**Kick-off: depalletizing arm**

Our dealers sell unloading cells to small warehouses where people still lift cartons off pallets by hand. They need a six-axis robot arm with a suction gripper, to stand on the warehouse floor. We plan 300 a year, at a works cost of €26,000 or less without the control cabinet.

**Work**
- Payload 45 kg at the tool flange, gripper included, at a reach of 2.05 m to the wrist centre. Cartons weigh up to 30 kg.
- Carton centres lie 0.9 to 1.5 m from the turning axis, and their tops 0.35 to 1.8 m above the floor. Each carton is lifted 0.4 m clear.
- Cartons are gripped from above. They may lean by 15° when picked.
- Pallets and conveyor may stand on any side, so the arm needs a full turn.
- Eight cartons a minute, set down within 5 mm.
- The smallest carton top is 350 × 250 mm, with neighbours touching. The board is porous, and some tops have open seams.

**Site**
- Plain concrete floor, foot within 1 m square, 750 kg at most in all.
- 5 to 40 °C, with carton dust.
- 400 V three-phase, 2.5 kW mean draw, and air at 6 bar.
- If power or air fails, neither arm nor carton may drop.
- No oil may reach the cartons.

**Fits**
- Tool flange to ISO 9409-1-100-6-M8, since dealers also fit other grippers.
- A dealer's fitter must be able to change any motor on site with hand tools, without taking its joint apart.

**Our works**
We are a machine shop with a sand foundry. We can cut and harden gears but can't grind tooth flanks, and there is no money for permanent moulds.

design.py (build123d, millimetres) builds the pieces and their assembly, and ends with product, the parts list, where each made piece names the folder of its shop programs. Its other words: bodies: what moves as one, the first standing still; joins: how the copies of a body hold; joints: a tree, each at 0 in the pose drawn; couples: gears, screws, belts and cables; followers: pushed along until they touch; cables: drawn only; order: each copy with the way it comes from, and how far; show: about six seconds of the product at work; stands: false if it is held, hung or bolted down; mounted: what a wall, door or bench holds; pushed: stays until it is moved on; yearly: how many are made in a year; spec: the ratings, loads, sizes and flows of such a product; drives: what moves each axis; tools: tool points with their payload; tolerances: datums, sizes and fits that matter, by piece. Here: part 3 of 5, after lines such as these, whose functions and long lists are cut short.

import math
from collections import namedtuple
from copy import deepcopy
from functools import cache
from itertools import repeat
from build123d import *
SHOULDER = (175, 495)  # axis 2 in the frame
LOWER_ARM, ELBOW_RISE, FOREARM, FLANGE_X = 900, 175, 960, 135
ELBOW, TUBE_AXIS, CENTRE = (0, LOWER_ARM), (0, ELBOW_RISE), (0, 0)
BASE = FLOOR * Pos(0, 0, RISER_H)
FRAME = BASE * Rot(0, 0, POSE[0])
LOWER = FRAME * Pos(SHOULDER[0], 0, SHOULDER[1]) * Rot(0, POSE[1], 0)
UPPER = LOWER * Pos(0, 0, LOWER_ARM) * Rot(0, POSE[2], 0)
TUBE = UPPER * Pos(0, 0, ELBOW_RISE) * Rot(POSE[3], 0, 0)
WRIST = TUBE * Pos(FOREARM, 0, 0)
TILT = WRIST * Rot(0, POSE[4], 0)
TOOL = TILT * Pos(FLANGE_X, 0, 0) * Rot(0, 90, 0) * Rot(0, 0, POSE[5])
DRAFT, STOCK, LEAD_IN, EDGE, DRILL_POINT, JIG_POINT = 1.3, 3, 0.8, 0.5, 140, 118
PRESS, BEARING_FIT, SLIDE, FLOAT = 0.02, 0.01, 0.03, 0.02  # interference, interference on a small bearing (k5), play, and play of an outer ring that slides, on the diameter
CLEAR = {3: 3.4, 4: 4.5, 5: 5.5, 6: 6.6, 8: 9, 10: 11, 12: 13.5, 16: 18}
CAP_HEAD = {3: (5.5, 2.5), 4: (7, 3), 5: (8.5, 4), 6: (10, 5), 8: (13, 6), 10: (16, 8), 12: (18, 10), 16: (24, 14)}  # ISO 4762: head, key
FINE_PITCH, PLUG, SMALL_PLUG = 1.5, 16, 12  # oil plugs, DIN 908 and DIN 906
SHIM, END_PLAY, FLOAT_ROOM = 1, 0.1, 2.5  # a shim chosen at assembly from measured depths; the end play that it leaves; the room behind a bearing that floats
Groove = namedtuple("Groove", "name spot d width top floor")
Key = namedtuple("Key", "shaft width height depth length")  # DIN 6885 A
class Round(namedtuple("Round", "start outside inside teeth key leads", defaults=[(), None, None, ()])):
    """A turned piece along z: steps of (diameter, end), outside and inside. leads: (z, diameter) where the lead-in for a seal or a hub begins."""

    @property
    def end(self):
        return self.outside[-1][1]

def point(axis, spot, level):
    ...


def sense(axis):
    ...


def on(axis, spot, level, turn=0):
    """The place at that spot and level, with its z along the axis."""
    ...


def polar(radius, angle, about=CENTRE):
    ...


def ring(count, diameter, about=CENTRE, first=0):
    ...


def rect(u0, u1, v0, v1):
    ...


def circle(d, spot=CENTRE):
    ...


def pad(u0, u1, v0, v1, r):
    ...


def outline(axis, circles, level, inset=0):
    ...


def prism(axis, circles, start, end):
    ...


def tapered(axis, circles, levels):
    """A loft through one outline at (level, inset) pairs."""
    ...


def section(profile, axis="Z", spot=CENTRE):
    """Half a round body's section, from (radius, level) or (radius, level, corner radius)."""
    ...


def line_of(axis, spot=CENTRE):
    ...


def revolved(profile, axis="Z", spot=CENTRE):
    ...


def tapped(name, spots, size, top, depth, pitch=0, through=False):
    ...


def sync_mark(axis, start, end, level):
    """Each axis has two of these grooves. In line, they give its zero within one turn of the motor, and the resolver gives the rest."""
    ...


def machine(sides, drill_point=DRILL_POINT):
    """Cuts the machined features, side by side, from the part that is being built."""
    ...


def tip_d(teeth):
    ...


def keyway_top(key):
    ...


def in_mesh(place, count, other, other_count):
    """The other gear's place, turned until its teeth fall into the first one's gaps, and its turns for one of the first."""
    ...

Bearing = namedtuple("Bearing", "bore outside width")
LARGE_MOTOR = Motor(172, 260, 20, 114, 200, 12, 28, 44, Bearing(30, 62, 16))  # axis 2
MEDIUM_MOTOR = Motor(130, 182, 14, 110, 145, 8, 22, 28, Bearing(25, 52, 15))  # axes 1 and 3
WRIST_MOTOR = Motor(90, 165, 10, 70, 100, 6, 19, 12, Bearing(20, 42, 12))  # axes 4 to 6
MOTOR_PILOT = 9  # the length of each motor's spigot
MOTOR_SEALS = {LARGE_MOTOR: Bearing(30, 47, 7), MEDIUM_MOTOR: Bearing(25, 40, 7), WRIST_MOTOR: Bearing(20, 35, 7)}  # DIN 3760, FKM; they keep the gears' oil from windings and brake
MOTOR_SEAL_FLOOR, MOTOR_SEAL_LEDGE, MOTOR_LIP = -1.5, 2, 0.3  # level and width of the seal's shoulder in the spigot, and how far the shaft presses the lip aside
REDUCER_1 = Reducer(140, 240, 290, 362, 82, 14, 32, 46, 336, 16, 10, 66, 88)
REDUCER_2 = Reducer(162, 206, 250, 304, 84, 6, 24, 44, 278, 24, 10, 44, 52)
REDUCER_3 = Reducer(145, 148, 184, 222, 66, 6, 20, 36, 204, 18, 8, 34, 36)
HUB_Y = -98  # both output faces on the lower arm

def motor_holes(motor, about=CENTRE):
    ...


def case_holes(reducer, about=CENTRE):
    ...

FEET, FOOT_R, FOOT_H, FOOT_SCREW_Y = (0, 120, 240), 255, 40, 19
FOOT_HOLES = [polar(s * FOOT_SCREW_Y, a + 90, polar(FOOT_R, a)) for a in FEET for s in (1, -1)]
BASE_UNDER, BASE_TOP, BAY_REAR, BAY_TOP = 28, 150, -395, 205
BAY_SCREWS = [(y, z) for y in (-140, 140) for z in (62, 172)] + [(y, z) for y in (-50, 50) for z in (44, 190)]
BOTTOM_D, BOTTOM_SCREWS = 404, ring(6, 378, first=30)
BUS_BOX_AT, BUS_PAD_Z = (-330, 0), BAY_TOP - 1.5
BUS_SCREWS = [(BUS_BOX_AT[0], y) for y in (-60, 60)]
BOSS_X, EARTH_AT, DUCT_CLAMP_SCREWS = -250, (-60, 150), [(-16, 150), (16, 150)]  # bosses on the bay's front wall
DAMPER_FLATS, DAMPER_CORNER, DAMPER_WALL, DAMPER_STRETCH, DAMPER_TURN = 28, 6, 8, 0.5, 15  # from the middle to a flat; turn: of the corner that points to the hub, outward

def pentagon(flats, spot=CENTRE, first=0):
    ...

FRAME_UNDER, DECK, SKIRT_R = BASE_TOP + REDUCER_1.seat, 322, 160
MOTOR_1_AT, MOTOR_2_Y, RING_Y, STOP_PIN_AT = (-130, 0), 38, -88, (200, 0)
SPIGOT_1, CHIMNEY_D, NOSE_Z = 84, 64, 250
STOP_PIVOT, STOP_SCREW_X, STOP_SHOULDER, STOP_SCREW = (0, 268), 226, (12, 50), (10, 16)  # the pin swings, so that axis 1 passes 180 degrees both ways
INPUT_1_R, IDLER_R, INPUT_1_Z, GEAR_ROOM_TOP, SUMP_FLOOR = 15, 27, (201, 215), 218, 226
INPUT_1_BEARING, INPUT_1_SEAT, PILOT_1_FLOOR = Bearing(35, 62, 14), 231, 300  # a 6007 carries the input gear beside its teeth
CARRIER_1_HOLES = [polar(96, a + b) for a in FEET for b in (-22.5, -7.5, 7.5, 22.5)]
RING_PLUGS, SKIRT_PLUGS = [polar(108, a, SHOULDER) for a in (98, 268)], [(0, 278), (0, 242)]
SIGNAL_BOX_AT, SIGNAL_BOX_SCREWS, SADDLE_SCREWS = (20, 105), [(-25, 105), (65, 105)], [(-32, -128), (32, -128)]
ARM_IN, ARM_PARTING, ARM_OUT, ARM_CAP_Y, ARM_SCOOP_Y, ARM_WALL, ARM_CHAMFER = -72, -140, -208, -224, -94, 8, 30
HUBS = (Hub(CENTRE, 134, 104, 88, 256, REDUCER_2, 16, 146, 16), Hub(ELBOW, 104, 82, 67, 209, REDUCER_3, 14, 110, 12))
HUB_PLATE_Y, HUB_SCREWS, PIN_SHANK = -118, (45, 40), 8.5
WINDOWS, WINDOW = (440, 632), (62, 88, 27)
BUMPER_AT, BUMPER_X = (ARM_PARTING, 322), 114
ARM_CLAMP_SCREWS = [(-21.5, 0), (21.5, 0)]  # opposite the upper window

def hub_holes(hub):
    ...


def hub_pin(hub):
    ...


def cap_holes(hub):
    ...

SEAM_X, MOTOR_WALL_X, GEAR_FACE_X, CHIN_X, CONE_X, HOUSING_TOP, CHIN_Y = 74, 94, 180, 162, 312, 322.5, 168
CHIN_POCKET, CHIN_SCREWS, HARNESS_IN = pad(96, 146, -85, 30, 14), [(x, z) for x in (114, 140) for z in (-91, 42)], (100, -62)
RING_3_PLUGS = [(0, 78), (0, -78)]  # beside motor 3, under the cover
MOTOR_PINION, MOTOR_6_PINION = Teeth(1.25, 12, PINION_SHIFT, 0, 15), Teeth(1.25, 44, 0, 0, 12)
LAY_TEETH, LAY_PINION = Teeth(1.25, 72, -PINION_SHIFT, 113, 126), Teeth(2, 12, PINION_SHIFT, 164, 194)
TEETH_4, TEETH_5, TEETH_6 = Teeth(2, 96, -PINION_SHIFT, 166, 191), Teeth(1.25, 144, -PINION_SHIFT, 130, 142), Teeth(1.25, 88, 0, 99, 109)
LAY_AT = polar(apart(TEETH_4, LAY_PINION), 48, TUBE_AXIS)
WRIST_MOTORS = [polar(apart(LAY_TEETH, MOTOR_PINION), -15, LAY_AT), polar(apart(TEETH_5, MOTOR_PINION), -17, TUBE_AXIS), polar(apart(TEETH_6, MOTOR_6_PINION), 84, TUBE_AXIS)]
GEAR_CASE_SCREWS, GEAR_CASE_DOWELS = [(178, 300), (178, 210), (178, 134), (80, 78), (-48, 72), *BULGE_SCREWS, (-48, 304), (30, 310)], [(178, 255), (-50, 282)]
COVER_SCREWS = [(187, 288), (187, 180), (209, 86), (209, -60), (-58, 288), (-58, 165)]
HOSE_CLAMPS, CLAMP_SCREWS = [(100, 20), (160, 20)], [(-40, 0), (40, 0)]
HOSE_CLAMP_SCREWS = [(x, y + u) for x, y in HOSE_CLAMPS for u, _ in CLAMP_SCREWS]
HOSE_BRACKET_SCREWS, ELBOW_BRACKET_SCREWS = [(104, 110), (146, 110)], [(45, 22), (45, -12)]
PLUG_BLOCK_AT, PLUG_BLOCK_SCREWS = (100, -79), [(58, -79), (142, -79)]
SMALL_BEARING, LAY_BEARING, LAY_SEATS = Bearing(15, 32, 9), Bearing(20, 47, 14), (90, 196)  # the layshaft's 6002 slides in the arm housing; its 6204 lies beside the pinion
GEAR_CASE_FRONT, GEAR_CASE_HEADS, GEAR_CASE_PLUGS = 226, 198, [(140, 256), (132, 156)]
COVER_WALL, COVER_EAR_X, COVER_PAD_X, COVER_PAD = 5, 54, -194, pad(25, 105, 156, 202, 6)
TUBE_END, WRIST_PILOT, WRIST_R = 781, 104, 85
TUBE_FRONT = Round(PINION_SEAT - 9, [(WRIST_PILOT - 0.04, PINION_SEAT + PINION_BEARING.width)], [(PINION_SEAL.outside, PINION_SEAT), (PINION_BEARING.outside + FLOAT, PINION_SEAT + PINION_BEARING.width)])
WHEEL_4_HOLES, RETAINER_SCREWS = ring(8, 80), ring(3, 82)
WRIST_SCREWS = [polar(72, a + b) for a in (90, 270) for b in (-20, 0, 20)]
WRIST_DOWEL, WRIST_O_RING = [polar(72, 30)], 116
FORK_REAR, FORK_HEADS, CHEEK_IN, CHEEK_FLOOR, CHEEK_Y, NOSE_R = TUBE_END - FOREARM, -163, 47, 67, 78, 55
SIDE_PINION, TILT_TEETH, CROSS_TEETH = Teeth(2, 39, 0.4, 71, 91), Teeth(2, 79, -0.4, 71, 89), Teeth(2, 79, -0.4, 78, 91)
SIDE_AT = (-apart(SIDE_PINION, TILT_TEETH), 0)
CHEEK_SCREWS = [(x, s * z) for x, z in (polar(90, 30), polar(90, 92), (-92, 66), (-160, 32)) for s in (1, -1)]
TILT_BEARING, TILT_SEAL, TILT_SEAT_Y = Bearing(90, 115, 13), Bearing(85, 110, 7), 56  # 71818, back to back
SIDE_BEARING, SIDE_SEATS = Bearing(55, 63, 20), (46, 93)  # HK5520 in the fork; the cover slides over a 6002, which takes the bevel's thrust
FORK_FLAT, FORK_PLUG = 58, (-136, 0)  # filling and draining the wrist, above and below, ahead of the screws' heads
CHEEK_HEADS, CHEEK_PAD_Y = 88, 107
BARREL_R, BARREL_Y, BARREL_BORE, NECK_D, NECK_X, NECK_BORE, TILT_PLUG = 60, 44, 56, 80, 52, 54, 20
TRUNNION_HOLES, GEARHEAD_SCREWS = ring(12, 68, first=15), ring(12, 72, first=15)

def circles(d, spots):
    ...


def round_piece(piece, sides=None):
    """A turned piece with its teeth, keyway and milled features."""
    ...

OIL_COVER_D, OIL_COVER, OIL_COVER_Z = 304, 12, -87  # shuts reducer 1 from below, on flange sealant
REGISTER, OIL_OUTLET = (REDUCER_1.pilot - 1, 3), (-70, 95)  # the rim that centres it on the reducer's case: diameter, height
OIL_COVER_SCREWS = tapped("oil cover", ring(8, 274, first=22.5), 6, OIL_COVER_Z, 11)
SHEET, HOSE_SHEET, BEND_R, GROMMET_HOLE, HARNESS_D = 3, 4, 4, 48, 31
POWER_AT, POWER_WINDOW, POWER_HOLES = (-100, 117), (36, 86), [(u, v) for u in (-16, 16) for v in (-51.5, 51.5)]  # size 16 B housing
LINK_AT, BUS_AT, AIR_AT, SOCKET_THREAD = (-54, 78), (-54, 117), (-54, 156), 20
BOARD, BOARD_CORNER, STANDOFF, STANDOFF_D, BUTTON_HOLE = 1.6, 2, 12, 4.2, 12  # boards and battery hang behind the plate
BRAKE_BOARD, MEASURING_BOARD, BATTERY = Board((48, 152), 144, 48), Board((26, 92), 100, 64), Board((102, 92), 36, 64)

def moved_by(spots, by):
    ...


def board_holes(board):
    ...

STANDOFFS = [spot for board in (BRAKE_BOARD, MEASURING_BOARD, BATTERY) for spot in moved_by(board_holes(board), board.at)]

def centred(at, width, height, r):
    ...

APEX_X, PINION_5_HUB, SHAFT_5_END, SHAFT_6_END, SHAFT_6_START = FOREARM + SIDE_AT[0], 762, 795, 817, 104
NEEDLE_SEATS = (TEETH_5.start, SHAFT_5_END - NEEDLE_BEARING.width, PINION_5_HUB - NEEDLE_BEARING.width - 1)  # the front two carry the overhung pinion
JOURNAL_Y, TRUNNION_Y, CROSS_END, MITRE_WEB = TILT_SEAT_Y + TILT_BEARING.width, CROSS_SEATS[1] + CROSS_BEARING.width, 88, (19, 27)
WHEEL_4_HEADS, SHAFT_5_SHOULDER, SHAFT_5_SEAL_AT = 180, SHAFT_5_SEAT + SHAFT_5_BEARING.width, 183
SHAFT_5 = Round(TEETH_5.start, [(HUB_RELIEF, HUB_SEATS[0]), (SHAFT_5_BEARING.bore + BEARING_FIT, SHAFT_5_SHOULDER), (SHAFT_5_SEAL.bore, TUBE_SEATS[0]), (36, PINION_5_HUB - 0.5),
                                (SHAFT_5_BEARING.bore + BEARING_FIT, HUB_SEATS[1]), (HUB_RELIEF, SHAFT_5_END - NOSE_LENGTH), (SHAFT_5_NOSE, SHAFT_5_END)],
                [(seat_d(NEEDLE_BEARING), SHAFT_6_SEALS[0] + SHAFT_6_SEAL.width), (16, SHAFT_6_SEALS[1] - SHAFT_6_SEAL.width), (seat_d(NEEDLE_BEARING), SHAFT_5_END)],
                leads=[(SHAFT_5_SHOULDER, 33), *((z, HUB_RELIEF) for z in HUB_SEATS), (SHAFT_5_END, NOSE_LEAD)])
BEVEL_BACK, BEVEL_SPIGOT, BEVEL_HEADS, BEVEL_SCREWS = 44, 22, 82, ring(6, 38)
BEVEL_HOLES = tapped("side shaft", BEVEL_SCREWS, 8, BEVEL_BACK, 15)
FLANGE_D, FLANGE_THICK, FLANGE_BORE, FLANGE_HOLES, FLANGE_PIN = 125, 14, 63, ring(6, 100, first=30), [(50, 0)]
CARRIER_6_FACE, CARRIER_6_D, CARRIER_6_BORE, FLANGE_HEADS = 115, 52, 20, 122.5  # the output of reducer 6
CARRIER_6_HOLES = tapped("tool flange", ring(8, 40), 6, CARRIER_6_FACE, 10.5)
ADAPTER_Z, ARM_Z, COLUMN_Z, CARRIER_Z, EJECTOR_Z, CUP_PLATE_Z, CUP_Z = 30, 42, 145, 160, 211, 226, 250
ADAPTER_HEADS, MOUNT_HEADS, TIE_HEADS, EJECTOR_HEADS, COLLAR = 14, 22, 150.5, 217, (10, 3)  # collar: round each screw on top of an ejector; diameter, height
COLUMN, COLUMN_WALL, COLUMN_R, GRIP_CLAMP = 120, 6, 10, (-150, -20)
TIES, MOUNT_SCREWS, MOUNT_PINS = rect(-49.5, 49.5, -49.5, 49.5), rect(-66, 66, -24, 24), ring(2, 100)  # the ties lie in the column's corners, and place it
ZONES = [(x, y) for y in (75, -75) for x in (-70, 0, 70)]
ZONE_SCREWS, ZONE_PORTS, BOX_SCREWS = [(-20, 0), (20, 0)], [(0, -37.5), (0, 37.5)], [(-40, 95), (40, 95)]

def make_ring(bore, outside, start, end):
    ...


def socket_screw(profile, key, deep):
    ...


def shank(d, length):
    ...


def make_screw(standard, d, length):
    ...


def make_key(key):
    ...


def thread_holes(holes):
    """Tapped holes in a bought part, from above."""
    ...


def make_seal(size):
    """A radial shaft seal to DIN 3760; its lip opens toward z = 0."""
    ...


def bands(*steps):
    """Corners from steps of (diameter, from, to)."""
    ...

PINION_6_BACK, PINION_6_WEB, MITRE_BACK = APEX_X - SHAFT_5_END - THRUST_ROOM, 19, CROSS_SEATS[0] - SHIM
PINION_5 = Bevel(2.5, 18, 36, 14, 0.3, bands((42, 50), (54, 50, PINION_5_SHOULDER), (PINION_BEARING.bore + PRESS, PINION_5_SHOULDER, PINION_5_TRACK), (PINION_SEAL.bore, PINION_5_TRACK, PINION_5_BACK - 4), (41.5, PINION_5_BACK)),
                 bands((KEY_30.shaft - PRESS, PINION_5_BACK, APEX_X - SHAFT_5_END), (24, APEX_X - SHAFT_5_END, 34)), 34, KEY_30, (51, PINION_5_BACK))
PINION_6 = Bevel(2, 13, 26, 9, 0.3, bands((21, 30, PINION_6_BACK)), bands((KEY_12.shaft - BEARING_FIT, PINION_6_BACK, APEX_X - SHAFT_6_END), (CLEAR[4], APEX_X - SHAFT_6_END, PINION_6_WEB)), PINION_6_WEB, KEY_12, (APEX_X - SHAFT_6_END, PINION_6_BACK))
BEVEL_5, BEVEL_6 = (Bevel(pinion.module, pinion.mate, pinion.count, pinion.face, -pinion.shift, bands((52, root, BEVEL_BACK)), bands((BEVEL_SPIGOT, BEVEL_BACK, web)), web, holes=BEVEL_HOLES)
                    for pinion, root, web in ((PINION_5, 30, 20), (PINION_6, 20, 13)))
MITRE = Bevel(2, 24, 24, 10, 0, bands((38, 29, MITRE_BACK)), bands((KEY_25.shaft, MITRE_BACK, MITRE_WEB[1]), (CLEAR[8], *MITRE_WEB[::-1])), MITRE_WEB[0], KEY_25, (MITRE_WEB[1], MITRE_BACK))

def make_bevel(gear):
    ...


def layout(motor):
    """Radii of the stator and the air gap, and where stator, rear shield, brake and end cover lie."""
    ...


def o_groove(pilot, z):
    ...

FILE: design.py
def octagon(motor, bulge=0):
    """The body's outline, with its corners cut back for the flange screws."""
    half, r = motor.size / 2, 5
    corner = (motor.circle / 2 - CAP_HEAD[motor.screw][0] / 2 - 2 - r) * math.sqrt(2) - half + r
    spots = [(half - r, -corner), (half - r, corner), (corner, half - r), (-corner, half - r), (r - half, corner), (r - half, -corner), (-corner, r - half), (corner, r - half)]
    if bulge:
        spots[4:6] = [(r - half - bulge, corner / 2), (r - half - bulge, -corner / 2)]
    return [(*spot, r) for spot in spots]

@cache
def make_motor_case(motor):
    inside, pilot, seat, width = layout(motor), (motor.pilot - SLIDE) / 2, motor.bearing.outside / 2, motor.bearing.width
    with BuildPart() as part:
        add(prism("Z", centred(CENTRE, motor.size, motor.size, 0.07 * motor.size), 0, motor.flange))
        add(prism("Z", octagon(motor), motor.flange, inside.end))
        revolve(section([(0, -MOTOR_PILOT), (pilot - EDGE, -MOTOR_PILOT), (pilot, EDGE - MOTOR_PILOT), *o_groove(motor.pilot, -MOTOR_PILOT / 2), (pilot, 0), (0, 0)]), Axis.Z)
        seal = MOTOR_SEALS[motor].outside / 2
        bore = seal - MOTOR_SEAL_LEDGE
        revolve(section([(0, -20), (bore, -20), (bore, 0), (seat, 0), (seat, width), (inside.bore, width), (inside.bore, inside.shield), (seat, inside.shield), (seat, inside.shield + width),
                         (inside.bore, inside.shield + width), (inside.bore, motor.length), (0, motor.length)]), Axis.Z, mode=Mode.SUBTRACT)
        revolve(section(rect(0, seal, -MOTOR_PILOT, MOTOR_SEAL_FLOOR)), Axis.Z, mode=Mode.SUBTRACT)
        add([prism("Z", circle(CLEAR[motor.screw], spot), 0, motor.flange) for spot in motor_holes(motor)], mode=Mode.SUBTRACT)
        if motor is LARGE_MOTOR:  # the recessed panel in its front side, and the two screws of its brake
            add(prism("X", pad(-36, 36, 35, 140, 6), motor.size / 2 - 2, motor.size / 2), mode=Mode.SUBTRACT)
            add([make_screw("ISO4762", 5, 2).moved(on("X", (y, 195), motor.size / 2)) for y in (-36, 36)])
    return part.part


def make_motor_seal(motor):
    """In the spigot, with its lip toward the oil."""
    size = MOTOR_SEALS[motor]
    return make_seal(size._replace(bore=size.bore - 2 * MOTOR_LIP))


@cache
def make_stator(motor):
    inside = layout(motor)
    (start, end), turns = inside.stator, round(0.06 * motor.length)
    outer, inner = inside.bore - 4, inside.gap + 2
    with BuildPart() as part:
        revolve(section([(inside.gap, start), (inner, start), (inner, start - turns, 2), (outer, start - turns, 2), (outer, start), (inside.bore, start),
                         (inside.bore, end), (outer, end), (outer, end + turns, 2), (inner, end + turns, 2), (inner, end), (inside.gap, end)]), Axis.Z)
    return part.part


def shaft_key(motor):
    return Key(motor.shaft, *((8, 7, 4, 28) if motor.shaft > 22 else (6, 6, 3.5, 16)))


@cache
def make_rotor(motor, wheel=None, teeth=MOTOR_PINION):
    """Shaft, magnets and resolver core; with a key, or with the pinion for that wheel."""
    inside, journal = layout(motor), motor.bearing.bore - 0.06
    pinion = teeth._replace(start=SEAM_X - wheel.end - 1, end=SEAM_X - wheel.start + 1) if wheel else None
    nose = [(tip_d(pinion), pinion.end), (15, pinion.end + 4)] if wheel else []
    steps = [*nose, (motor.shaft, -MOTOR_PILOT), (journal, motor.bearing.width + 0.1), (journal + 6, inside.stator[0]), (2 * inside.gap - 1.6, inside.stator[1]), (journal + 6, inside.shield - 0.1), (journal, inside.end + 12)]
    with BuildPart() as part:
        add(round_piece(Round(pinion.start if wheel else -motor.reach, steps, teeth=pinion)))
        if not wheel:
            key = shaft_key(motor)
            add(make_key(key).moved(on("X", (0, 2 + key.length / 2 - motor.reach), key.shaft / 2 - key.depth)))
    return part.part


@cache
def make_brake(motor):
    inside = layout(motor)
    (start, end), hub = inside.brake, motor.bearing.bore / 2 + 0.1
    with BuildPart() as part:
        revolve(section([(hub, start), (inside.bore, start), (inside.bore, end), (hub + 6, end), (hub + 6, start + 6), (hub, start + 6)]), Axis.Z)
    return part.part


def make_resolver(motor):
    return make_ring(motor.bearing.bore + 0.6, motor.bearing.outside, layout(motor).end, layout(motor).end + 12)


MOTOR_1_HOOD, MOTOR_2_BULGE, MOTOR_SOCKET, SOCKET_PITCH = 232, 46, (18, 18), 26


def socket_place(motor, length):
    """Midway between the tips of the power and resolver sockets."""
    if motor is WRIST_MOTOR:
        return Pos(0, 0, length + MOTOR_SOCKET[1])
    return on("-X", (0, length - 13), -motor.size / 2 - (MOTOR_2_BULGE if motor is LARGE_MOTOR else 0) - MOTOR_SOCKET[1])


@cache
def make_motor_end(motor, length):
    inside, shape = layout(motor), octagon(motor, MOTOR_2_BULGE if motor is LARGE_MOTOR else 0)
    with BuildPart() as part:
        add(prism("Z", shape, inside.end, length))
        fillet(part.edges().group_by(Axis.Z)[-1], 4)
        revolve(section([(0, inside.end), (motor.bearing.outside / 2, inside.end), (motor.bearing.outside / 2, inside.end + 12), (inside.bore, inside.end + 12), (inside.bore, length - 4), (0, length - 4)]), Axis.Z, mode=Mode.SUBTRACT)
        add([prism("Z", circle(MOTOR_SOCKET[0], (s * SOCKET_PITCH / 2, 0)), -MOTOR_SOCKET[1] - 1, 0).moved(socket_place(motor, length)) for s in (1, -1)])
        if motor is LARGE_MOTOR:  # ways to the flange screws, and the screws of its lid
            add([prism("Z", circle(21, spot), inside.end, length) for spot in motor_holes(motor)[1:3]], mode=Mode.SUBTRACT)
            add([make_screw("ISO4762", 5, 2).moved(Pos(*spot, length)) for spot in [(68, -36), (68, 36), (-30, 70), (-30, -70), (-116, 0)]])
    return part.part


# ---------------------------------------------------------------- bought: cycloidal reducers but for the flange of the first
PINS, THROW, CRANK_ANGLES, LIP = 40, 1.2, (60, 180, 300), 0.8  # lip: how far the carrier presses the seal's lip aside
Insides = namedtuple("Insides", "bore rib hold journal pinion")
SET_SCREW = 6


def insides(reducer):
    """The case's bore radius, the depths of the pin ring and of the carrier's far face, and the radii of crank journal and input pinion."""
    return Insides(round(0.225 * reducer.carrier + 0.275 * reducer.pilot), (-round(0.38 * reducer.length), -round(0.68 * reducer.length)), -round(0.88 * reducer.length),
                   round(0.15 * reducer.cranks + 3), 48 if reducer is REDUCER_1 else round(0.3 * reducer.cranks))


def crank_spots(reducer):
    return [polar(reducer.cranks, angle) for angle in CRANK_ANGLES]


def posts(reducer, grow=0):
    return [[(*polar(0.4 * reducer.carrier, a + b), 0.046 * reducer.carrier + grow) for b in (-22.5, 0, 22.5)] for a in FEET]


@cache
def make_reducer_case(reducer):
    inside, r, flange = insides(reducer), (reducer.pilot - SLIDE) / 2, reducer.flange / 2
    with BuildPart() as part:
        revolve(section([(inside.bore, -reducer.length), (r - EDGE, -reducer.length), (r, EDGE - reducer.length), *o_groove(reducer.pilot, -reducer.seat - 8),
                         (r, -reducer.seat), (flange, -reducer.seat), (flange, -reducer.head), (r, -reducer.head), (r, -reducer.top), (inside.bore, -reducer.top)]), Axis.Z)
        cuts = [circle(CLEAR[reducer.screw], spot) for spot in case_holes(reducer)]
        if reducer is REDUCER_1:
            cuts += circles(44, ring(reducer.count, reducer.flange + 14))
            add(make_ring(2 * inside.bore - 10, 2 * (r - EDGE), OIL_COVER_Z, -reducer.length))
            add(make_ring(2 * inside.bore - 10, 2 * inside.bore, -reducer.length, OIL_COVER_Z + 16))
            add([prism("Z", hole, OIL_COVER_Z, OIL_COVER_Z + OIL_COVER_SCREWS.depth) for hole in circles(OIL_COVER_SCREWS.d, OIL_COVER_SCREWS.spots)], mode=Mode.SUBTRACT)
        add([prism("Z", cut, -reducer.seat, -reducer.head) for cut in cuts], mode=Mode.SUBTRACT)
    return part.part


def lobed(radius, count, lobe):
    """An outline of arcs that stand out and in from a circle by turns."""
    step = 360 / count
    spot = lambda r, k: Vector(*polar(r, k * step))
    return Wire([Edge.make_three_point_arc(spot(radius, k + a), spot(radius + s * lobe, k + a + 0.25), spot(radius, k + a + 0.5)) for k in range(count) for a, s in ((0, 1), (0.5, -1))])


@cache
def make_pin_ring(reducer):
    inside = insides(reducer)
    with BuildPart() as part:
        extrude(Face(outline("Z", circle(2 * inside.bore), 0).outer_wire(), [lobed(inside.bore - 5, PINS, THROW)]).moved(Pos(0, 0, inside.rib[1])), inside.rib[0] - inside.rib[1], dir=(0, 0, 1))
    return part.part


def disc_thickness(reducer):
    return (insides(reducer).rib[0] - insides(reducer).rib[1] - 1) / 2


def disc_places(reducer):
    return [Pos(s * THROW, 0, insides(reducer).rib[1] + 0.3 + k * (disc_thickness(reducer) + 0.4)) for k, s in enumerate((1, -1))]


@cache
def make_disc(reducer):
    inside = insides(reducer)
    openings = [circle(reducer.bore + 4), *circles(2 * inside.journal + 10.1, crank_spots(reducer)), *posts(reducer, THROW + 0.5)]
    with BuildPart() as part:
        extrude(Face(lobed(inside.bore - 5.3 - 3 * THROW, PINS - 1, THROW), [outline("Z", opening, 0).outer_wire() for opening in openings]), disc_thickness(reducer), dir=(0, 0, 1))
    return part.part


@cache
def make_crank(reducer):
    inside = insides(reducer)
    with BuildPart() as part:
        add(prism("Z", circle(2 * inside.journal), inside.hold - 1, inside.rib[0] + 12))
        add(prism("Z", circle(2 * (reducer.cranks - inside.pinion) - 0.6), 1 - reducer.length, inside.hold - 1))
        add([prism("Z", circle(2 * inside.journal + 10), 0, disc_thickness(reducer)).moved(place) for place in disc_places(reducer)])
    return part.part


def output_hub(reducer):
    return next(hub for hub in HUBS if hub.reducer is reducer)._replace(at=CENTRE)


def output_holes(reducer):
    hub = output_hub(reducer)
    return tapped("link", hub_holes(hub), hub.screw, 0, HUB_SCREWS[hub.reducer is REDUCER_3] + HUB_PLATE_Y - HUB_Y + 3)


@cache
def make_carrier(reducer):
    inside, r, bore = insides(reducer), (reducer.carrier - SLIDE) / 2, reducer.bore / 2
    face = [(r, -10), (158, -10), (158, 0), ((SPIGOT_1 - SLIDE) / 2, 0), ((SPIGOT_1 - SLIDE) / 2, 7), (bore, 7)] if reducer is REDUCER_1 else [(r, -EDGE), (r - EDGE, 0), (0, 0), (0, -10), (bore, -10)]
    with BuildPart() as part:
        revolve(section([(bore, inside.rib[0]), (r, inside.rib[0]), *face]), Axis.Z)
        revolve(section(rect(bore, r, inside.hold, inside.rib[1])), Axis.Z)
        add([prism("Z", post, inside.rib[1], inside.rib[0]) for post in posts(reducer)])
        add([prism("Z", circle(2 * inside.journal + 0.1, spot), inside.hold, inside.rib[0] + 12.1) for spot in crank_spots(reducer)], mode=Mode.SUBTRACT)
        if reducer is REDUCER_1:
            add([prism("Z", hole, inside.hold, 0) for hole in [circle(20.1, (-reducer.cranks, 0)), *circles(CLEAR[12], CARRIER_1_HOLES)]], mode=Mode.SUBTRACT)
        else:
            add([*thread_holes(output_holes(reducer)), prism("Z", circle(8, hub_pin(output_hub(reducer))), -13, 0)], mode=Mode.SUBTRACT)
    return part.part


def main_bearing(reducer):
    return Bearing(reducer.carrier + 0.05, 2 * insides(reducer).bore, round(0.135 * reducer.length))


def main_bearing_places(reducer):
    return [Pos(0, 0, insides(reducer).rib[0]), Pos(0, 0, insides(reducer).rib[1] - main_bearing(reducer).width)]


def make_reducer_seal(reducer):
    return make_seal(Bearing(reducer.carrier - 2 * LIP, 2 * insides(reducer).bore, 5))


def make_idler():
    low, high = (z - FRAME_UNDER for z in INPUT_1_Z)
    with BuildPart() as part:
        revolve(section([(0, insides(REDUCER_1).rib[0] + 12), (10, insides(REDUCER_1).rib[0] + 12), (10, low), (IDLER_R - 0.3, low), (IDLER_R - 0.3, high), (0, high)]), Axis.Z)
    return part.part


def make_centre_gear():
    return make_ring(REDUCER_1.bore + 2, 2 * insides(REDUCER_1).pinion, 1 - REDUCER_1.length, insides(REDUCER_1).hold - 1)


def set_screw_place(motor):
    """On the input gear's sleeve, opposite the key."""
    return on("-X", (0, 9 - motor.reach), -motor.shaft / 2 - SET_SCREW)


def make_input_gear(motor, pinion, start, end, stalk):
    """In the motor's frame: a keyed sleeve over its shaft, with the pinion from start to end, and the stalk's corners between them."""
    key, sleeve = shaft_key(motor), motor.shaft / 2 + SET_SCREW
    bore, floor = (motor.shaft + SLIDE) / 2, -motor.reach - 1
    with BuildPart() as part:
        revolve(section([(0, start), (pinion, start), (pinion, end), *stalk, (sleeve, stalk[-1][1]), (sleeve, -MOTOR_PILOT - 1), (bore, -MOTOR_PILOT - 1), (bore, floor), (0, floor)]), Axis.Z)
        add(prism("Z", pad(0, keyway_top(key), -key.width / 2, key.width / 2, 0.1), floor, 0), mode=Mode.SUBTRACT)
        add(make_ring(0, SET_SCREW, -SET_SCREW - 2, 1).moved(set_screw_place(motor)), mode=Mode.SUBTRACT)
    return part.part


def input_gear(motor, reducer, motor_y):
    """For a motor on the reducer's axis, with its flange at motor_y. Its three cranks balance the tooth forces."""
    depth, inside = HUB_Y - motor_y, insides(reducer)
    end = depth + reducer.length - 1
    return make_input_gear(motor, inside.pinion, depth - inside.hold + 1, end, bands((19, end, -motor.reach - 3)))


def make_input_gear_1():
    """It meshes on one side only, so a bearing carries it beside its teeth."""
    (start, end), seat = (z - DECK for z in INPUT_1_Z), INPUT_1_SEAT - DECK
    collar = seat + INPUT_1_BEARING.width
    return make_input_gear(MEDIUM_MOTOR, INPUT_1_R, start, end, bands((26, end, seat - 1), (INPUT_1_BEARING.bore + BEARING_FIT, seat - 1, collar), (41, collar, collar + 4)))


# ---------------------------------------------------------------- bought: planetary reducer of axis 6, in the tilt housing's neck; z from the wrist's centre
RATIO_6, GEARHEAD_END, GEARHEAD_O_RING = 5, CARRIER_6_FACE - 1, NECK_X - 6
SUN_BEARING, SUN_SEAT, PILOT_BEARING = Bearing(20, 42, 12), 32, Bearing(8, 22, 7)
FLANGE_BEARING, FLANGE_SEATS, FLANGE_SEAL = Bearing(40, 62, 15), (70, 87), Bearing(CARRIER_6_D, 62, 7)  # 32908, back to back, preloaded by the carrier's nut
SUN_R, PLANET_Z, PLANET_PIN = 7.2, (55.5, 67.5), 8
PLANET_R = SUN_R * (RATIO_6 - 2) / 2
PLANETS = ring(3, 2 * (SUN_R + PLANET_R))


def make_gearhead_case():
    pilot, outside, ring_gear = (NECK_BORE - SLIDE) / 2, NECK_D / 2, 2 * (SUN_R + 2 * PLANET_R)
    rib, wall, shoulder = FLANGE_SEATS[0] + FLANGE_BEARING.width, PLANET_Z[0] - 0.5, SUN_SEAT + SUN_BEARING.width
    inside = bands((FLANGE_BEARING.outside, GEARHEAD_END, FLANGE_SEATS[1]), (57, FLANGE_SEATS[1], rib), (FLANGE_BEARING.outside, rib, FLANGE_SEATS[0]), (ring_gear, FLANGE_SEATS[0], wall),
                   (36, wall, shoulder), (SUN_BEARING.outside, shoulder, SUN_SEAT))
    with BuildPart() as part:
        revolve(section([(pilot - EDGE, SUN_SEAT), (pilot, SUN_SEAT + EDGE), *o_groove(NECK_BORE, GEARHEAD_O_RING), (pilot, NECK_X), (outside, NECK_X), (outside, GEARHEAD_END), *inside]), Axis.Z)
        add([prism("Z", circle(CLEAR[4], spot), NECK_X, GEARHEAD_END) for spot in GEARHEAD_SCREWS], mode=Mode.SUBTRACT)
        machine({"-X": [sync_mark("-X", (0, GEARHEAD_END - 10), (0, GEARHEAD_END), -outside)]})
    return part.part


def make_planet_carrier():
    nut, head = FLANGE_SEATS[0] - 2, FLANGE_SEATS[1] + FLANGE_BEARING.width
    with BuildPart() as part:
        revolve(section(bands((46, nut, FLANGE_SEATS[0]), (FLANGE_BEARING.bore, FLANGE_SEATS[0], head), (CARRIER_6_D, head, CARRIER_6_FACE), (CARRIER_6_BORE, CARRIER_6_FACE, CARRIER_6_FACE - 5),
                            (0, CARRIER_6_FACE - 5, nut + PILOT_BEARING.width + 1), (16, nut + PILOT_BEARING.width + 1, nut + PILOT_BEARING.width), (PILOT_BEARING.outside, nut + PILOT_BEARING.width, nut))), Axis.Z)
        add([prism("Z", circle(PLANET_PIN, spot), PLANET_Z[0], nut) for spot in PLANETS])
        add(thread_holes(CARRIER_6_HOLES), mode=Mode.SUBTRACT)
    return part.part


def make_sun():
    """The mate of the cross shaft's mitre gear, in one piece with the sun gear."""
    nose = FLANGE_SEATS[0] - 2.2
    steps = bands((26, 29, SUN_SEAT), (SUN_BEARING.bore, SUN_SEAT, SUN_SEAT + SUN_BEARING.width + 6), (2 * SUN_R - 0.3, SUN_SEAT + SUN_BEARING.width + 6, nose), (PILOT_BEARING.bore - 0.06, nose, nose + PILOT_BEARING.width))
    return make_bevel(MITRE._replace(hub=steps, bore=bands((0, nose + PILOT_BEARING.width, MITRE.web)), key=None))


# ---------------------------------------------------------------- bought: dampers, sockets, boxes, clamps and the gripper's units
BUMPER, BUMPER_HEAD = (58, 62, 20), 6


@cache
def make_damper():
    """A sleeve that is stretched over its lug."""
    height = ARM_IN - ARM_SCOOP_Y
    with BuildPart() as part:
        add(tapered("Z", pentagon(DAMPER_FLATS), [(0, 0), (height, 0.5)]))
        add(tapered("Z", pentagon(DAMPER_FLATS - DAMPER_WALL), [(-2, DAMPER_STRETCH), (height, DAMPER_STRETCH + 0.5)]), mode=Mode.SUBTRACT)
    return part.part


def make_bumper():
    height = BUMPER[2]
    with BuildPart() as part:
        add(tapered("Z", centred(CENTRE, *BUMPER[:2], 10), [(0, 0), (height, 1.5)]))
        revolve(section([(0, 0), (CLEAR[8] / 2, 0), (CLEAR[8] / 2, BUMPER_HEAD), (7.5, BUMPER_HEAD), (7.5, height), (0, height)]), Axis.Z, mode=Mode.SUBTRACT)
    return part.part


ELBOW_OUTLET, DRAIN_SPIGOT = (24, 12), 20  # the oil of axis 1 leaves by a hose to a capped fitting under the connector bay


def make_drain_elbow():
    reach, height = ELBOW_OUTLET
    with BuildPart() as part:
        revolve(section([*shank(SMALL_PLUG, 10), (9, 0), (9, 21, 2), (0, 21)]), Axis.Z)
        add(prism("X", circle(16, (0, height)), -reach, 0))
        add([prism("Z", circle(7), -10, height + 4), prism("X", circle(6, (0, height)), -reach, 0)], mode=Mode.SUBTRACT)
    return part.part


def make_drain_fitting():
    with BuildPart() as part:
        revolve(section(bands((7, 14, -DRAIN_SPIGOT), (13, -DRAIN_SPIGOT, -12), (PLUG, -12, 0), (22, 0, 6), (19, 6, 18), (0, 18, 14))), Axis.Z)
    return part.part


@cache
def make_grommet(hole, bore, lip, thick):
    r = hole / 2
    with BuildPart() as part:
        revolve(section([(bore / 2, -thick, thick / 2), (r + lip, -thick, thick / 3), (r + lip, 0), (r, 0), (r, SHEET), (r + lip, SHEET), (r + lip, SHEET + thick, thick / 3), (bore / 2, SHEET + thick, thick / 2)]), Axis.Z)
    return part.part


@cache
def make_button_boot():
    r = BUTTON_HOLE / 2
    with BuildPart() as part:
        revolve(section([(4.5, -1), (r + 1, -1), (r + 1, 0), (r, 0), (r, SHEET), (r + 1.5, SHEET), (r + 1.5, SHEET + 1), (5.5, SHEET + 1), (5.5, SHEET + 4, 2), (0, SHEET + 4), (0, -1.5), (2, -1.5), (2, SHEET + 3), (4.5, SHEET + 3)]), Axis.Z)
    return part.part


def make_harness_bush():
    with BuildPart() as part:
        revolve(section([(19, -12), (23, -12, 1), (23, 0), (25, 0), (25, 4, 1.5), (19, 4, 1.5)]), Axis.Z)
    return part.part


def lugged(width, depth, height, spots, d, lug=4, r=6):
    """A box on a foot with screw holes, for the part that is being built."""
    add(prism("Z", centred(CENTRE, width, depth, r), 0, height))
    fillet(edges().group_by(Axis.Z)[-1], 3)
    add(prism("Z", [(*spot, d + 1) for spot in spots], 0, lug))
    add([prism("Z", circle(CLEAR[d], spot), 0, lug) for spot in spots], mode=Mode.SUBTRACT)


def make_power_socket():
    with BuildPart() as part:
        add(prism("Z", centred(CENTRE, 45, 114, 5), 0, 4))
        add(prism("Z", centred(CENTRE, 43, 93, 5), 4, 32))
        add(prism("Z", centred(CENTRE, POWER_WINDOW[0] - 2, POWER_WINDOW[1] - 2, 3), -24, 0))
        add([prism("X", [(v, 16, 5), (v * 1.2, 38, 4)], -25, 25) for v in (-34, 34)])  # locking levers
        add(prism("Z", centred(CENTRE, 35, 80, 3), 14, 44), mode=Mode.SUBTRACT)
        add([prism("Z", circle(CLEAR[4], spot), 0, 4) for spot in POWER_HOLES], mode=Mode.SUBTRACT)
        add([prism("Z", circle(8, spot), 4, 32) for spot in POWER_HOLES], mode=Mode.SUBTRACT)
    return part.part


@cache
def make_bulkhead(bore):
    """A round socket or air fitting: collar on z = 0, thread toward -z."""
    r = SOCKET_THREAD / 2
    with BuildPart() as part:
        revolve(section([(bore / 2, -18), (r, -18), (r, 0), (14, 0), (14, 4), (11.5, 4), (11.5, 20), (9, 20), (9, 8), (bore / 2, 8)]), Axis.Z)
    return part.part


def make_battery():
    with BuildPart() as part:
        lugged(BATTERY.width - 2, BATTERY.height - 17, 19, board_holes(BATTERY), 3, BOARD)
    return part.part


BUS_BOX_H, JUNCTION_BOX_H, PLUG_BLOCK_H, SADDLE_R = 28, 58, 10, 21


def make_bus_box():
    with BuildPart() as part:
        lugged(64, 104, BUS_BOX_H, moved_by(BUS_SCREWS, (-BUS_BOX_AT[0], -BUS_BOX_AT[1])), 5)
        add(prism("Z", circle(30), -8, 0))
    return part.part


def make_junction_box():
    with BuildPart() as part:
        lugged(74, 48, JUNCTION_BOX_H, moved_by(SIGNAL_BOX_SCREWS, (-SIGNAL_BOX_AT[0], -SIGNAL_BOX_AT[1])), 6)
        add(revolved([(0, 20), (22, 20), (22, 32, 4), (0, 32)], "Y", (0, 29)))  # service cap
    return part.part


def make_plug_block():
    with BuildPart() as part:
        lugged(72, 24, PLUG_BLOCK_H, moved_by(PLUG_BLOCK_SCREWS, (-PLUG_BLOCK_AT[0], -PLUG_BLOCK_AT[1])), 4, r=4)
    return part.part


def make_saddle():
    r = SADDLE_R
    with BuildPart() as part:
        add(prism("Y", [(0, -r, r + SHEET), (0, r, r + SHEET)], -10, 10))
        add(prism("Z", pad(-41, 41, -10, 10, 3), 0, SHEET))
        add(prism("Y", [(0, -r, r), (0, r, r)], -10, 10), mode=Mode.SUBTRACT)
        split(bisect_by=Plane.XY)
        add(prism("Y", pad(-r - 1, r + 1, 0, 2 * r + 1, r), -8, 8) & prism("Y", [(0, 0, r + 1), (0, r, r + 1)], -8, 8))  # rubber liner
        add([prism("Y", circle(HARNESS_D, (0, r)), -10, 10), *(prism("Z", circle(CLEAR[6], (x, 0)), 0, SHEET) for x, _ in SADDLE_SCREWS)], mode=Mode.SUBTRACT)
    return part.part


DUCT_CLAMP_AT, DUCT_CLAMP_D, ARM_CLAMP_H, ARM_CLAMP_HEADS, LUG = (0, 66), 46, 48, 8, 1.5


def make_duct_clamp():
    """A split ring on a hanger, in (y, z) of the base."""
    with BuildPart() as part:
        add(prism("Z", [(*DUCT_CLAMP_AT, 20), *((*spot, 8) for spot in DUCT_CLAMP_SCREWS[::-1])], -SHEET, 0))
        add(prism("Z", circle(DUCT_CLAMP_D + 7, DUCT_CLAMP_AT), -SHEET, 17))
        add([prism("Z", hole, -SHEET, 17) for hole in [circle(DUCT_CLAMP_D, DUCT_CLAMP_AT), *circles(CLEAR[6], DUCT_CLAMP_SCREWS)]], mode=Mode.SUBTRACT)
    return part.part


def make_arm_clamp():
    with BuildPart() as part:
        add(prism("Y", pad(-29, 29, 0, ARM_CLAMP_H + 21, 2), -12, 12))
        add(prism("Y", circle(HARNESS_D, (0, ARM_CLAMP_H)), -12, 12), mode=Mode.SUBTRACT)
        add([revolved([(0, 0), (CLEAR[5] / 2, 0), (CLEAR[5] / 2, ARM_CLAMP_HEADS), (4.75, ARM_CLAMP_HEADS), (4.75, 80), (0, 80)], "Z", spot) for spot in ARM_CLAMP_SCREWS], mode=Mode.SUBTRACT)
    return part.part


def make_earth_lug():
    with BuildPart() as part:
        add(prism("Z", [(0, 0, 6), (0, -12, 3)], 0, LUG))
        add(prism("Y", circle(6, (0, 3.2)), -20, -9))
        add(prism("Z", circle(6.4), 0, LUG), mode=Mode.SUBTRACT)
    return part.part


HOSE_D, TALL_CLAMP, LOW_CLAMP, CLAMP_FOOT = 42, 60, 42, 8
HOSE_COLLAR = Round(15, [(58, 39)], [(HOSE_D + 2, 39)])  # from the middle of the front clamp


@cache
def make_hose_clamp(height):
    with BuildPart() as part:
        revolve(section([(0, -15), (33, -15, 3), (33, -6), (30, -6), (30, 6), (33, 6), (33, 15, 3), (0, 15)], "Y", (0, height)), line_of("Y", (0, height)))
        add(prism("Z", pad(-48, 48, -15, 15, 6), 0, CLAMP_FOOT))
        add(prism("Z", pad(-20, 20, -11, 11, 3), 0, height - 18))
        add([prism("Y", circle(HOSE_D + 0.5, (0, height)), -20, 20), *[prism("Z", circle(CLEAR[6], spot), 0, CLAMP_FOOT) for spot in CLAMP_SCREWS]], mode=Mode.SUBTRACT)
    return part.part


BOX_Z, BOX_HEADS, VALVES, IO_MODULE = BOX_SCREWS[0][1], 10, (104, 68, 45), (104, 60, 30)  # width, height, depth
SUPPLY_PORTS, RELEASE_PORTS, FITTING = (70, 90, 110), (80, 100, 120), 10  # their z on each side of the valve terminal
EJECTOR_INLET, RELEASE_INLET = (0, 50), (9, 42)  # the second leads to the cups' side of the check valve
PORT_O_RING, PORT_GROOVE = (16, 2), (1.5, 2.7)  # groove: depth, width


def wall_box(size):
    add(prism("Z", centred(CENTRE, *size[:2], 5), 0, size[2]))
    fillet(edges().group_by(Axis.Z)[-1], 3)
    add([revolved([(0, 0), (CLEAR[5] / 2, 0), (CLEAR[5] / 2, BOX_HEADS), (5, BOX_HEADS), (5, 60), (0, 60)], "Z", (x, 0)) for x, _ in BOX_SCREWS], mode=Mode.SUBTRACT)


def make_valve_terminal():
    with BuildPart() as part:
        wall_box(VALVES)
        add([prism("Z", centred((10.5 * (k - 2.5), v), 9.5, 26, 1), VALVES[2], VALVES[2] + 5) for k in range(6) for v in (-14, 14)])  # a supply valve and a blow-off valve for each zone
        add([prism("X", circle(d, (BOX_Z - z, 20)), *sorted((s * VALVES[0] / 2, s * (VALVES[0] / 2 + FITTING)))) for d, ports in ((11, SUPPLY_PORTS), (8, RELEASE_PORTS)) for z in ports for s in (1, -1)])
        add([prism("Y", circle(16, (u, 25)), VALVES[1] / 2, VALVES[1] / 2 + FITTING) for u in (-24, 24)])
    return part.part


def make_io_module():
    with BuildPart() as part:
        wall_box(IO_MODULE)
        add([prism("X", circle(14, (-18, 15)), *sorted((s * IO_MODULE[0] / 2, s * (IO_MODULE[0] / 2 + FITTING)))) for s in (1, -1)])
    return part.part


@cache
def make_ejector():
    """One zone's vacuum generator: inlet and blow-off port on top, nozzle, silencer at the inner end, and two vacuum ports underneath."""
    height = EJECTOR_Z - CARRIER_Z
    with BuildPart() as part:
        add(prism("Z", centred(CENTRE, 62, 138, 6), 0, height))
        add([prism("Z", circle(13, EJECTOR_INLET), -FITTING, 0), prism("Z", circle(9, RELEASE_INLET), -FITTING, 0), *(prism("Z", circle(COLLAR[0] - 0.3, spot), -COLLAR[1], 0) for spot in ZONE_SCREWS)])
        add(prism("Z", centred(CENTRE, 24, 96, 8), 22, height - 5), mode=Mode.SUBTRACT)
        add([prism("Z", circle(4, EJECTOR_INLET), -FITTING, 12), prism("Y", circle(9, (0, 12)), -70, EJECTOR_INLET[1] + 3), prism("Z", circle(6, (0, 30)), 12, 23), prism("Z", circle(2.5, RELEASE_INLET), -FITTING, 23)], mode=Mode.SUBTRACT)
        add([*[prism("Z", circle(9, spot), height - 6, height) for spot in ZONE_PORTS], *[prism("Z", circle(CLEAR[6], spot), -COLLAR[1], height) for spot in ZONE_SCREWS]], mode=Mode.SUBTRACT)
        machine({"+Z": [Groove("O-ring", spot, sum(PORT_O_RING), PORT_GROOVE[1], height, height - PORT_GROOVE[0]) for spot in ZONE_PORTS]})
    return part.part


CUP_WEB, CUP_SQUEEZE = 6, 0.8


@cache
def make_cup():
    height = CUP_Z - CUP_PLATE_Z
    with BuildPart() as part:
        add(tapered("Z", centred(CENTRE, 62, 66, 14), [(0, 2), (CUP_WEB, 2), (11, 0), (16, 4), (height, 0)]))
        add(tapered("Z", centred(CENTRE, 62, 66, 14), [(CUP_WEB, 9), (16, 9), (height, 3)]), mode=Mode.SUBTRACT)
        add(prism("Z", circle(12.5), 0, CUP_WEB), mode=Mode.SUBTRACT)
    return part.part


@cache
def make_hollow_screw():
    with BuildPart() as part:
        add(socket_screw([*shank(12, 18), (12, 0), (12, 3), (0, 3)], 6, 6))
        Cylinder(2.8, 60, mode=Mode.SUBTRACT)
    return part.part


# ---------------------------------------------------------------- places
def at(frame, axis, spots, level, turn=0):
    return [frame * on(axis, spot, level, turn) for spot in spots]


def along(place, *levels):
    return [place * Pos(0, 0, level) for level in levels]


def key_places(place, key, levels):
    return at(place, "X", [(0, z) for z in levels], key.shaft / 2 - key.depth)


PANEL_X = BAY_REAR - SHEET
PANEL_PLACE, BOARD_X = BASE * on("X", CENTRE, PANEL_X), PANEL_X + STANDOFF
STOP_PLACE = FRAME * Pos(STOP_PIN_AT[0], *STOP_PIVOT)
CASES = [BASE * Pos(0, 0, FRAME_UNDER), FRAME * on("-Y", SHOULDER, HUB_Y), UPPER * on("-Y", CENTRE, HUB_Y)]
CARRIERS = [FRAME * Pos(0, 0, FRAME_UNDER), *at(LOWER, "-Y", [CENTRE, ELBOW], HUB_Y)]
REDUCERS, OIL_COVER_PLACE = [REDUCER_1, REDUCER_2, REDUCER_3], CASES[0] * Pos(0, 0, OIL_COVER_Z)
LARGE, MEDIUM, SMALL = at(FRAME, "Y", [SHOULDER], MOTOR_2_Y), [FRAME * on("Z", MOTOR_1_AT, DECK, -90), UPPER * on("Y", CENTRE, 0)], at(UPPER, "-X", WRIST_MOTORS, SEAM_X)
MAIN_MOTORS = [(MEDIUM_MOTOR, MEDIUM[0]), (LARGE_MOTOR, LARGE[0]), (MEDIUM_MOTOR, MEDIUM[1])]
CAPS, CHEEKS = at(LOWER, "-Y", [CENTRE, ELBOW], ARM_CAP_Y), [WRIST, WRIST * Rot(180, 0, 0)]
ELBOW_LINE, TUBE_LINE, APEX = UPPER * on("X", TUBE_AXIS, 0), TUBE * on("X", CENTRE, 0), WRIST * on("-X", CENTRE, SIDE_AT[0])
LAY_LINE, SIDE_LINES = UPPER * on("X", LAY_AT, 0), [WRIST * on(axis, SIDE_AT, 0) for axis in ("-Y", "Y")]
FORK_LINES, TILT_LINES = ([frame * on(axis, CENTRE, 0) for axis in ("-Y", "Y")] for frame in (WRIST, TILT))
NECK_LINE, FLANGE = TILT * Rot(0, 90, 0), TOOL * Pos(0, 0, -FLANGE_X)
EJECTORS = [TOOL * Pos(x, y, CARRIER_Z) * Rot(0, 0, 0 if y > 0 else 180) for x, y in ZONES]
BOXES = [TOOL * on(axis, (0, BOX_Z), sense(axis) * COLUMN / 2) for axis in ("Y", "-Y")]

# Each train is laid out from its output back to its motor, tooth in gap.
LAY, LAY_RATIO = in_mesh(TUBE_LINE, TEETH_4.count, LAY_LINE, LAY_PINION.count)
ROTOR_4, ROTOR_4_RATIO = in_mesh(LAY, LAY_TEETH.count, SMALL[0], MOTOR_PINION.count)
SIDE_5, SIDE_5_RATIO = in_mesh(TILT_LINES[0], TILT_TEETH.count, SIDE_LINES[0], SIDE_PINION.count)
BEVEL_PINION_5, SHAFT_5_RATIO = in_mesh(SIDE_5, BEVEL_5.count, APEX, PINION_5.count)
DRIVE_5 = BEVEL_PINION_5 * Pos(0, 0, APEX_X) * Rot(180, 0, 0)
ROTOR_5, ROTOR_5_RATIO = in_mesh(DRIVE_5, TEETH_5.count, SMALL[1], MOTOR_PINION.count)
CROSS, CROSS_RATIO = in_mesh(FLANGE, MITRE.count, TILT_LINES[1], MITRE.count)
SIDE_6, SIDE_6_RATIO = in_mesh(CROSS, CROSS_TEETH.count, SIDE_LINES[1], SIDE_PINION.count)
BEVEL_PINION_6, SHAFT_6_RATIO = in_mesh(SIDE_6, BEVEL_6.count, APEX, PINION_6.count)
DRIVE_6 = BEVEL_PINION_6 * Pos(0, 0, APEX_X) * Rot(180, 0, 0)
ROTOR_6, ROTOR_6_RATIO = in_mesh(DRIVE_6, TEETH_6.count, SMALL[2], MOTOR_6_PINION.count)

SMALL_BEARINGS = [LAY_LINE * Pos(0, 0, LAY_SEATS[0]), *(line * Pos(0, 0, SIDE_SEATS[1]) for line in SIDE_LINES)]
SIDE_BEARINGS, TILT_BEARINGS = ([line * Pos(0, 0, level) for line in lines] for lines, level in ((SIDE_LINES, SIDE_SEATS[0]), (FORK_LINES, TILT_SEAT_Y)))
NEEDLE_BEARINGS, ARM_CLAMP = along(TUBE_LINE, *NEEDLE_SEATS), LOWER * on("Y", (0, WINDOWS[1]), ARM_OUT + ARM_WALL)
END_WASHER, SMALL_END_WASHER = (9, 28, 0, 3), (4.3, 20, 0, 1.25)  # ISO 7094 M8, and a wide M4 washer
RETAINER = (5.3, 15, 0, 1.2)  # ISO 7093 M5
CROSS_WHEEL_END, WHEEL_6_END = CROSS * on("Z", CENTRE, CROSS_END), DRIVE_6 * on("-Z", CENTRE, SHAFT_6_START)
THRUST_ENDS = [TUBE_LINE * on("-Z", CENTRE, SHAFT_5.start - END_PLAY / 2), TUBE_LINE * on("Z", CENTRE, SHAFT_5.end + END_PLAY / 2)]
INPUT_1_PLACE, DRAIN_ELBOW = FRAME * Pos(*MOTOR_1_AT, INPUT_1_SEAT), OIL_COVER_PLACE * on("-Z", OIL_OUTLET, -OIL_COVER)
# The oil rooms have no vent, so each keeps air for its warm oil to grow into. In the calibration pose, axis 1 and the gear case are filled to their upper plugs (3 l each);
# the others are filled by measure and never to the plug: 1.3 l for axis 2, 0.4 l for axis 3 and 1 l for the wrist
FRAME_PLUGS = [*at(FRAME, "Y", RING_PLUGS, MOTOR_2_Y), *at(FRAME, "Y", SKIRT_PLUGS, SKIRT_R - 2)]
OIL_PLUGS, PAINTED_PLUGS = [*FRAME_PLUGS[1:3], *at(UPPER, "X", GEAR_CASE_PLUGS, GEAR_CASE_FRONT - 2)], FRAME_PLUGS[::3]
TAPER_PLUGS = [*at(UPPER, "Y", RING_3_PLUGS, -1), WRIST * on("Z", FORK_PLUG, FORK_FLAT), WRIST * on("-Z", FORK_PLUG, -FORK_FLAT)]


def pointing(frame, axis, spot, other, level):
    place = on(axis, spot, level)
    toward = (place.inverse() * Pos(point(axis, other, level))).position
    return frame * place * Rot(0, 0, math.degrees(math.atan2(toward.Y, toward.X)))


DOWELS = [UPPER * on("X", GEAR_CASE_DOWELS[0], GEAR_FACE_X - 10), TOOL * Pos(*MOUNT_PINS[1], ADAPTER_Z - 10)]
DIAMOND_PINS = [pointing(UPPER, "X", *GEAR_CASE_DOWELS[::-1], GEAR_FACE_X - 10), pointing(TUBE_LINE, "Z", *WRIST_DOWEL, CENTRE, TUBE_END - 10), pointing(TOOL, "Z", *FLANGE_PIN, CENTRE, -PIN_SHANK),
                *(pointing(LOWER, "Y", hub_pin(hub), hub.at, HUB_Y - PIN_SHANK) for hub in HUBS), pointing(TOOL, "-Z", *MOUNT_PINS, ADAPTER_Z + PIN_SHANK)]


def motor_bearings(motor, places):
    return [bearing for place in places for bearing in along(place, 0, layout(motor).shield)]


def motor_seals(motor, places):
    return [place * Pos(0, 0, MOTOR_SEAL_FLOOR - MOTOR_SEALS[motor].width) for place in places]


def motor_screws(motor, places):
    return [screw for place in places for screw in at(place, "Z", motor_holes(motor), motor.flange)]


def case_screws(k):
    return at(CASES[k], "Z", case_holes(REDUCERS[k]), -REDUCERS[k].head)


def seal_place(k):
    return CASES[k] * Pos(0, 0, -REDUCERS[k].top - 5.3)


def cranks(k):
    return at(CARRIERS[k], "Z", crank_spots(REDUCERS[k]), 0)


WHITE, BLACK = "#f1f0ec paint", "#1b1b1d paint"
Screws = namedtuple("Screws", "size length places body standard finish", defaults=["ISO4762", None])
SCREWS = {  # cap screws are class 12.9, fitted with thread lock
    "Foot screw": Screws(16, 70, at(BASE, "Z", FOOT_HOLES, FOOT_H + 3), "base"),
    "Bottom plate screw": Screws(6, 12, at(BASE, "-Z", BOTTOM_SCREWS, BASE_UNDER - 1), "base", "ISO7380"),
    "Connector plate screw": Screws(6, 12, at(BASE, "-X", BAY_SCREWS, PANEL_X), "base", "ISO7380"),
    "Power socket screw": Screws(4, 12, at(BASE, "-X", moved_by(POWER_HOLES, POWER_AT), PANEL_X - 4), "base"),
    "Earth screw": Screws(6, 12, at(BASE, "-X", [EARTH_AT], BOSS_X - LUG), "base"),
    "Duct clamp screw": Screws(6, 12, at(BASE, "-X", DUCT_CLAMP_SCREWS, BOSS_X - SHEET), "base"),
    "Board screw": Screws(3, 8, at(BASE, "X", STANDOFFS, BOARD_X + BOARD), "base"),
    "Bus box screw": Screws(5, 12, at(BASE, "Z", BUS_SCREWS, BUS_PAD_Z + 4), "base"),
    "Reducer 1 screw": Screws(REDUCER_1.screw, 30, case_screws(0), "base", finish=WHITE),
    "Oil cover screw": Screws(OIL_COVER_SCREWS.d, 20, at(OIL_COVER_PLACE, "-Z", OIL_COVER_SCREWS.spots, -OIL_COVER), "base"),
    "Frame screw": Screws(12, 90, at(CARRIERS[0], "-Z", CARRIER_1_HOLES, insides(REDUCER_1).hold), "frame"),
    "Motor 1 screw": Screws(MEDIUM_MOTOR.screw, 30, motor_screws(MEDIUM_MOTOR, MEDIUM[:1]), "frame", finish=WHITE),
    "Motor 2 screw": Screws(LARGE_MOTOR.screw, 35, motor_screws(LARGE_MOTOR, LARGE), "frame", finish=WHITE),
    "Reducer 2 screw": Screws(REDUCER_2.screw, 40, case_screws(1), "frame"),
    "Junction box screw": Screws(6, 12, at(FRAME, "Z", SIGNAL_BOX_SCREWS, DECK + 4), "frame"),
    "Saddle screw": Screws(6, 12, at(FRAME, "Z", SADDLE_SCREWS, DECK + SHEET), "frame"),
    "Shoulder hub screw": Screws(HUBS[0].screw, HUB_SCREWS[0], at(LOWER, "-Y", hub_holes(HUBS[0]), HUB_PLATE_Y), "lower arm"),
    "Elbow hub screw": Screws(HUBS[1].screw, HUB_SCREWS[1], at(LOWER, "-Y", hub_holes(HUBS[1]), HUB_PLATE_Y), "lower arm"),
    "Cap screw": Screws(5, 10, at(LOWER, "-Y", cap_holes(HUBS[0]) + cap_holes(HUBS[1]), ARM_CAP_Y - SHEET), "lower arm", "ISO7380"),
    "Bumper screw": Screws(8, 16, at(LOWER, "X", [BUMPER_AT], BUMPER_X + BUMPER_HEAD), "lower arm"),
    "Arm clamp screw": Screws(5, 16, at(ARM_CLAMP, "Z", ARM_CLAMP_SCREWS, ARM_CLAMP_HEADS), "lower arm"),
    "Reducer 3 screw": Screws(REDUCER_3.screw, 35, case_screws(2), "upper arm"),
    "Motor 3 screw": Screws(MEDIUM_MOTOR.screw, 30, motor_screws(MEDIUM_MOTOR, MEDIUM[1:]), "upper arm"),
    "Wrist motor screw": Screws(WRIST_MOTOR.screw, 20, motor_screws(WRIST_MOTOR, SMALL), "upper arm"),
    "Gear case screw": Screws(8, 35, at(UPPER, "X", GEAR_CASE_SCREWS, GEAR_CASE_HEADS), "upper arm", finish=WHITE),
    "Motor cover screw": Screws(6, 30, at(UPPER, "-X", COVER_SCREWS, COVER_EAR_X), "upper arm"),
    "Plug block screw": Screws(4, 12, at(UPPER, "-X", PLUG_BLOCK_SCREWS, SEAM_X - 4), "upper arm"),
    "Chin plate screw": Screws(5, 12, at(UPPER, "Y", CHIN_SCREWS, CHIN_Y + SHEET), "upper arm", "ISO7380"),
    "Elbow bracket screw": Screws(6, 12, at(UPPER, "X", ELBOW_BRACKET_SCREWS, CHIN_X + SHEET), "upper arm"),
    "Hose bracket screw": Screws(6, 12, at(UPPER, "Z", HOSE_BRACKET_SCREWS, HOUSING_TOP + HOSE_SHEET), "upper arm"),
    "Hose clamp screw": Screws(6, 20, at(UPPER, "Z", HOSE_CLAMP_SCREWS, HOUSING_TOP + HOSE_SHEET + CLAMP_FOOT), "upper arm"),
    "Wheel 4 screw": Screws(8, 30, at(TUBE_LINE, "-Z", WHEEL_4_HOLES, WHEEL_4_HEADS), "forearm"),
    "Retainer screw": Screws(5, 12, at(TUBE_LINE, "Z", RETAINER_SCREWS, TUBE_FRONT.end + RETAINER[3]), "forearm"),
    "Wrist screw": Screws(8, 30, at(WRIST, "X", WRIST_SCREWS, FORK_HEADS), "forearm", finish=WHITE),
    "Wrist cover screw": Screws(5, 20, [screw for cheek in CHEEKS for screw in at(cheek, "Y", CHEEK_SCREWS, CHEEK_HEADS)], "forearm", finish=WHITE),
    "Wheel 6 screw": Screws(4, 10, along(WHEEL_6_END, SMALL_END_WASHER[3]), "shaft 6"),
    "Pinion 6 screw": Screws(4, 12, at(BEVEL_PINION_6, "-Z", [CENTRE], PINION_6_WEB), "shaft 6"),
    "Bevel wheel 5 screw": Screws(BEVEL_HOLES.d, 50, at(SIDE_5, "Z", BEVEL_SCREWS, BEVEL_HEADS), "side shaft 5"),
    "Bevel wheel 6 screw": Screws(BEVEL_HOLES.d, 50, at(SIDE_6, "Z", BEVEL_SCREWS, BEVEL_HEADS), "side shaft 6"),
    "Trunnion screw": Screws(6, 35, [screw for line in TILT_LINES for screw in at(line, "Z", TRUNNION_HOLES, JOURNAL_Y)], "tilt housing"),
    "Reducer 6 screw": Screws(4, 70, at(NECK_LINE, "Z", GEARHEAD_SCREWS, GEARHEAD_END), "tilt housing", finish=WHITE),
    "Cross wheel screw": Screws(8, 16, along(CROSS_WHEEL_END, END_WASHER[3]), "cross shaft"),
    "Mitre screw": Screws(8, 20, at(CROSS, "-Z", [CENTRE], MITRE.web), "cross shaft"),
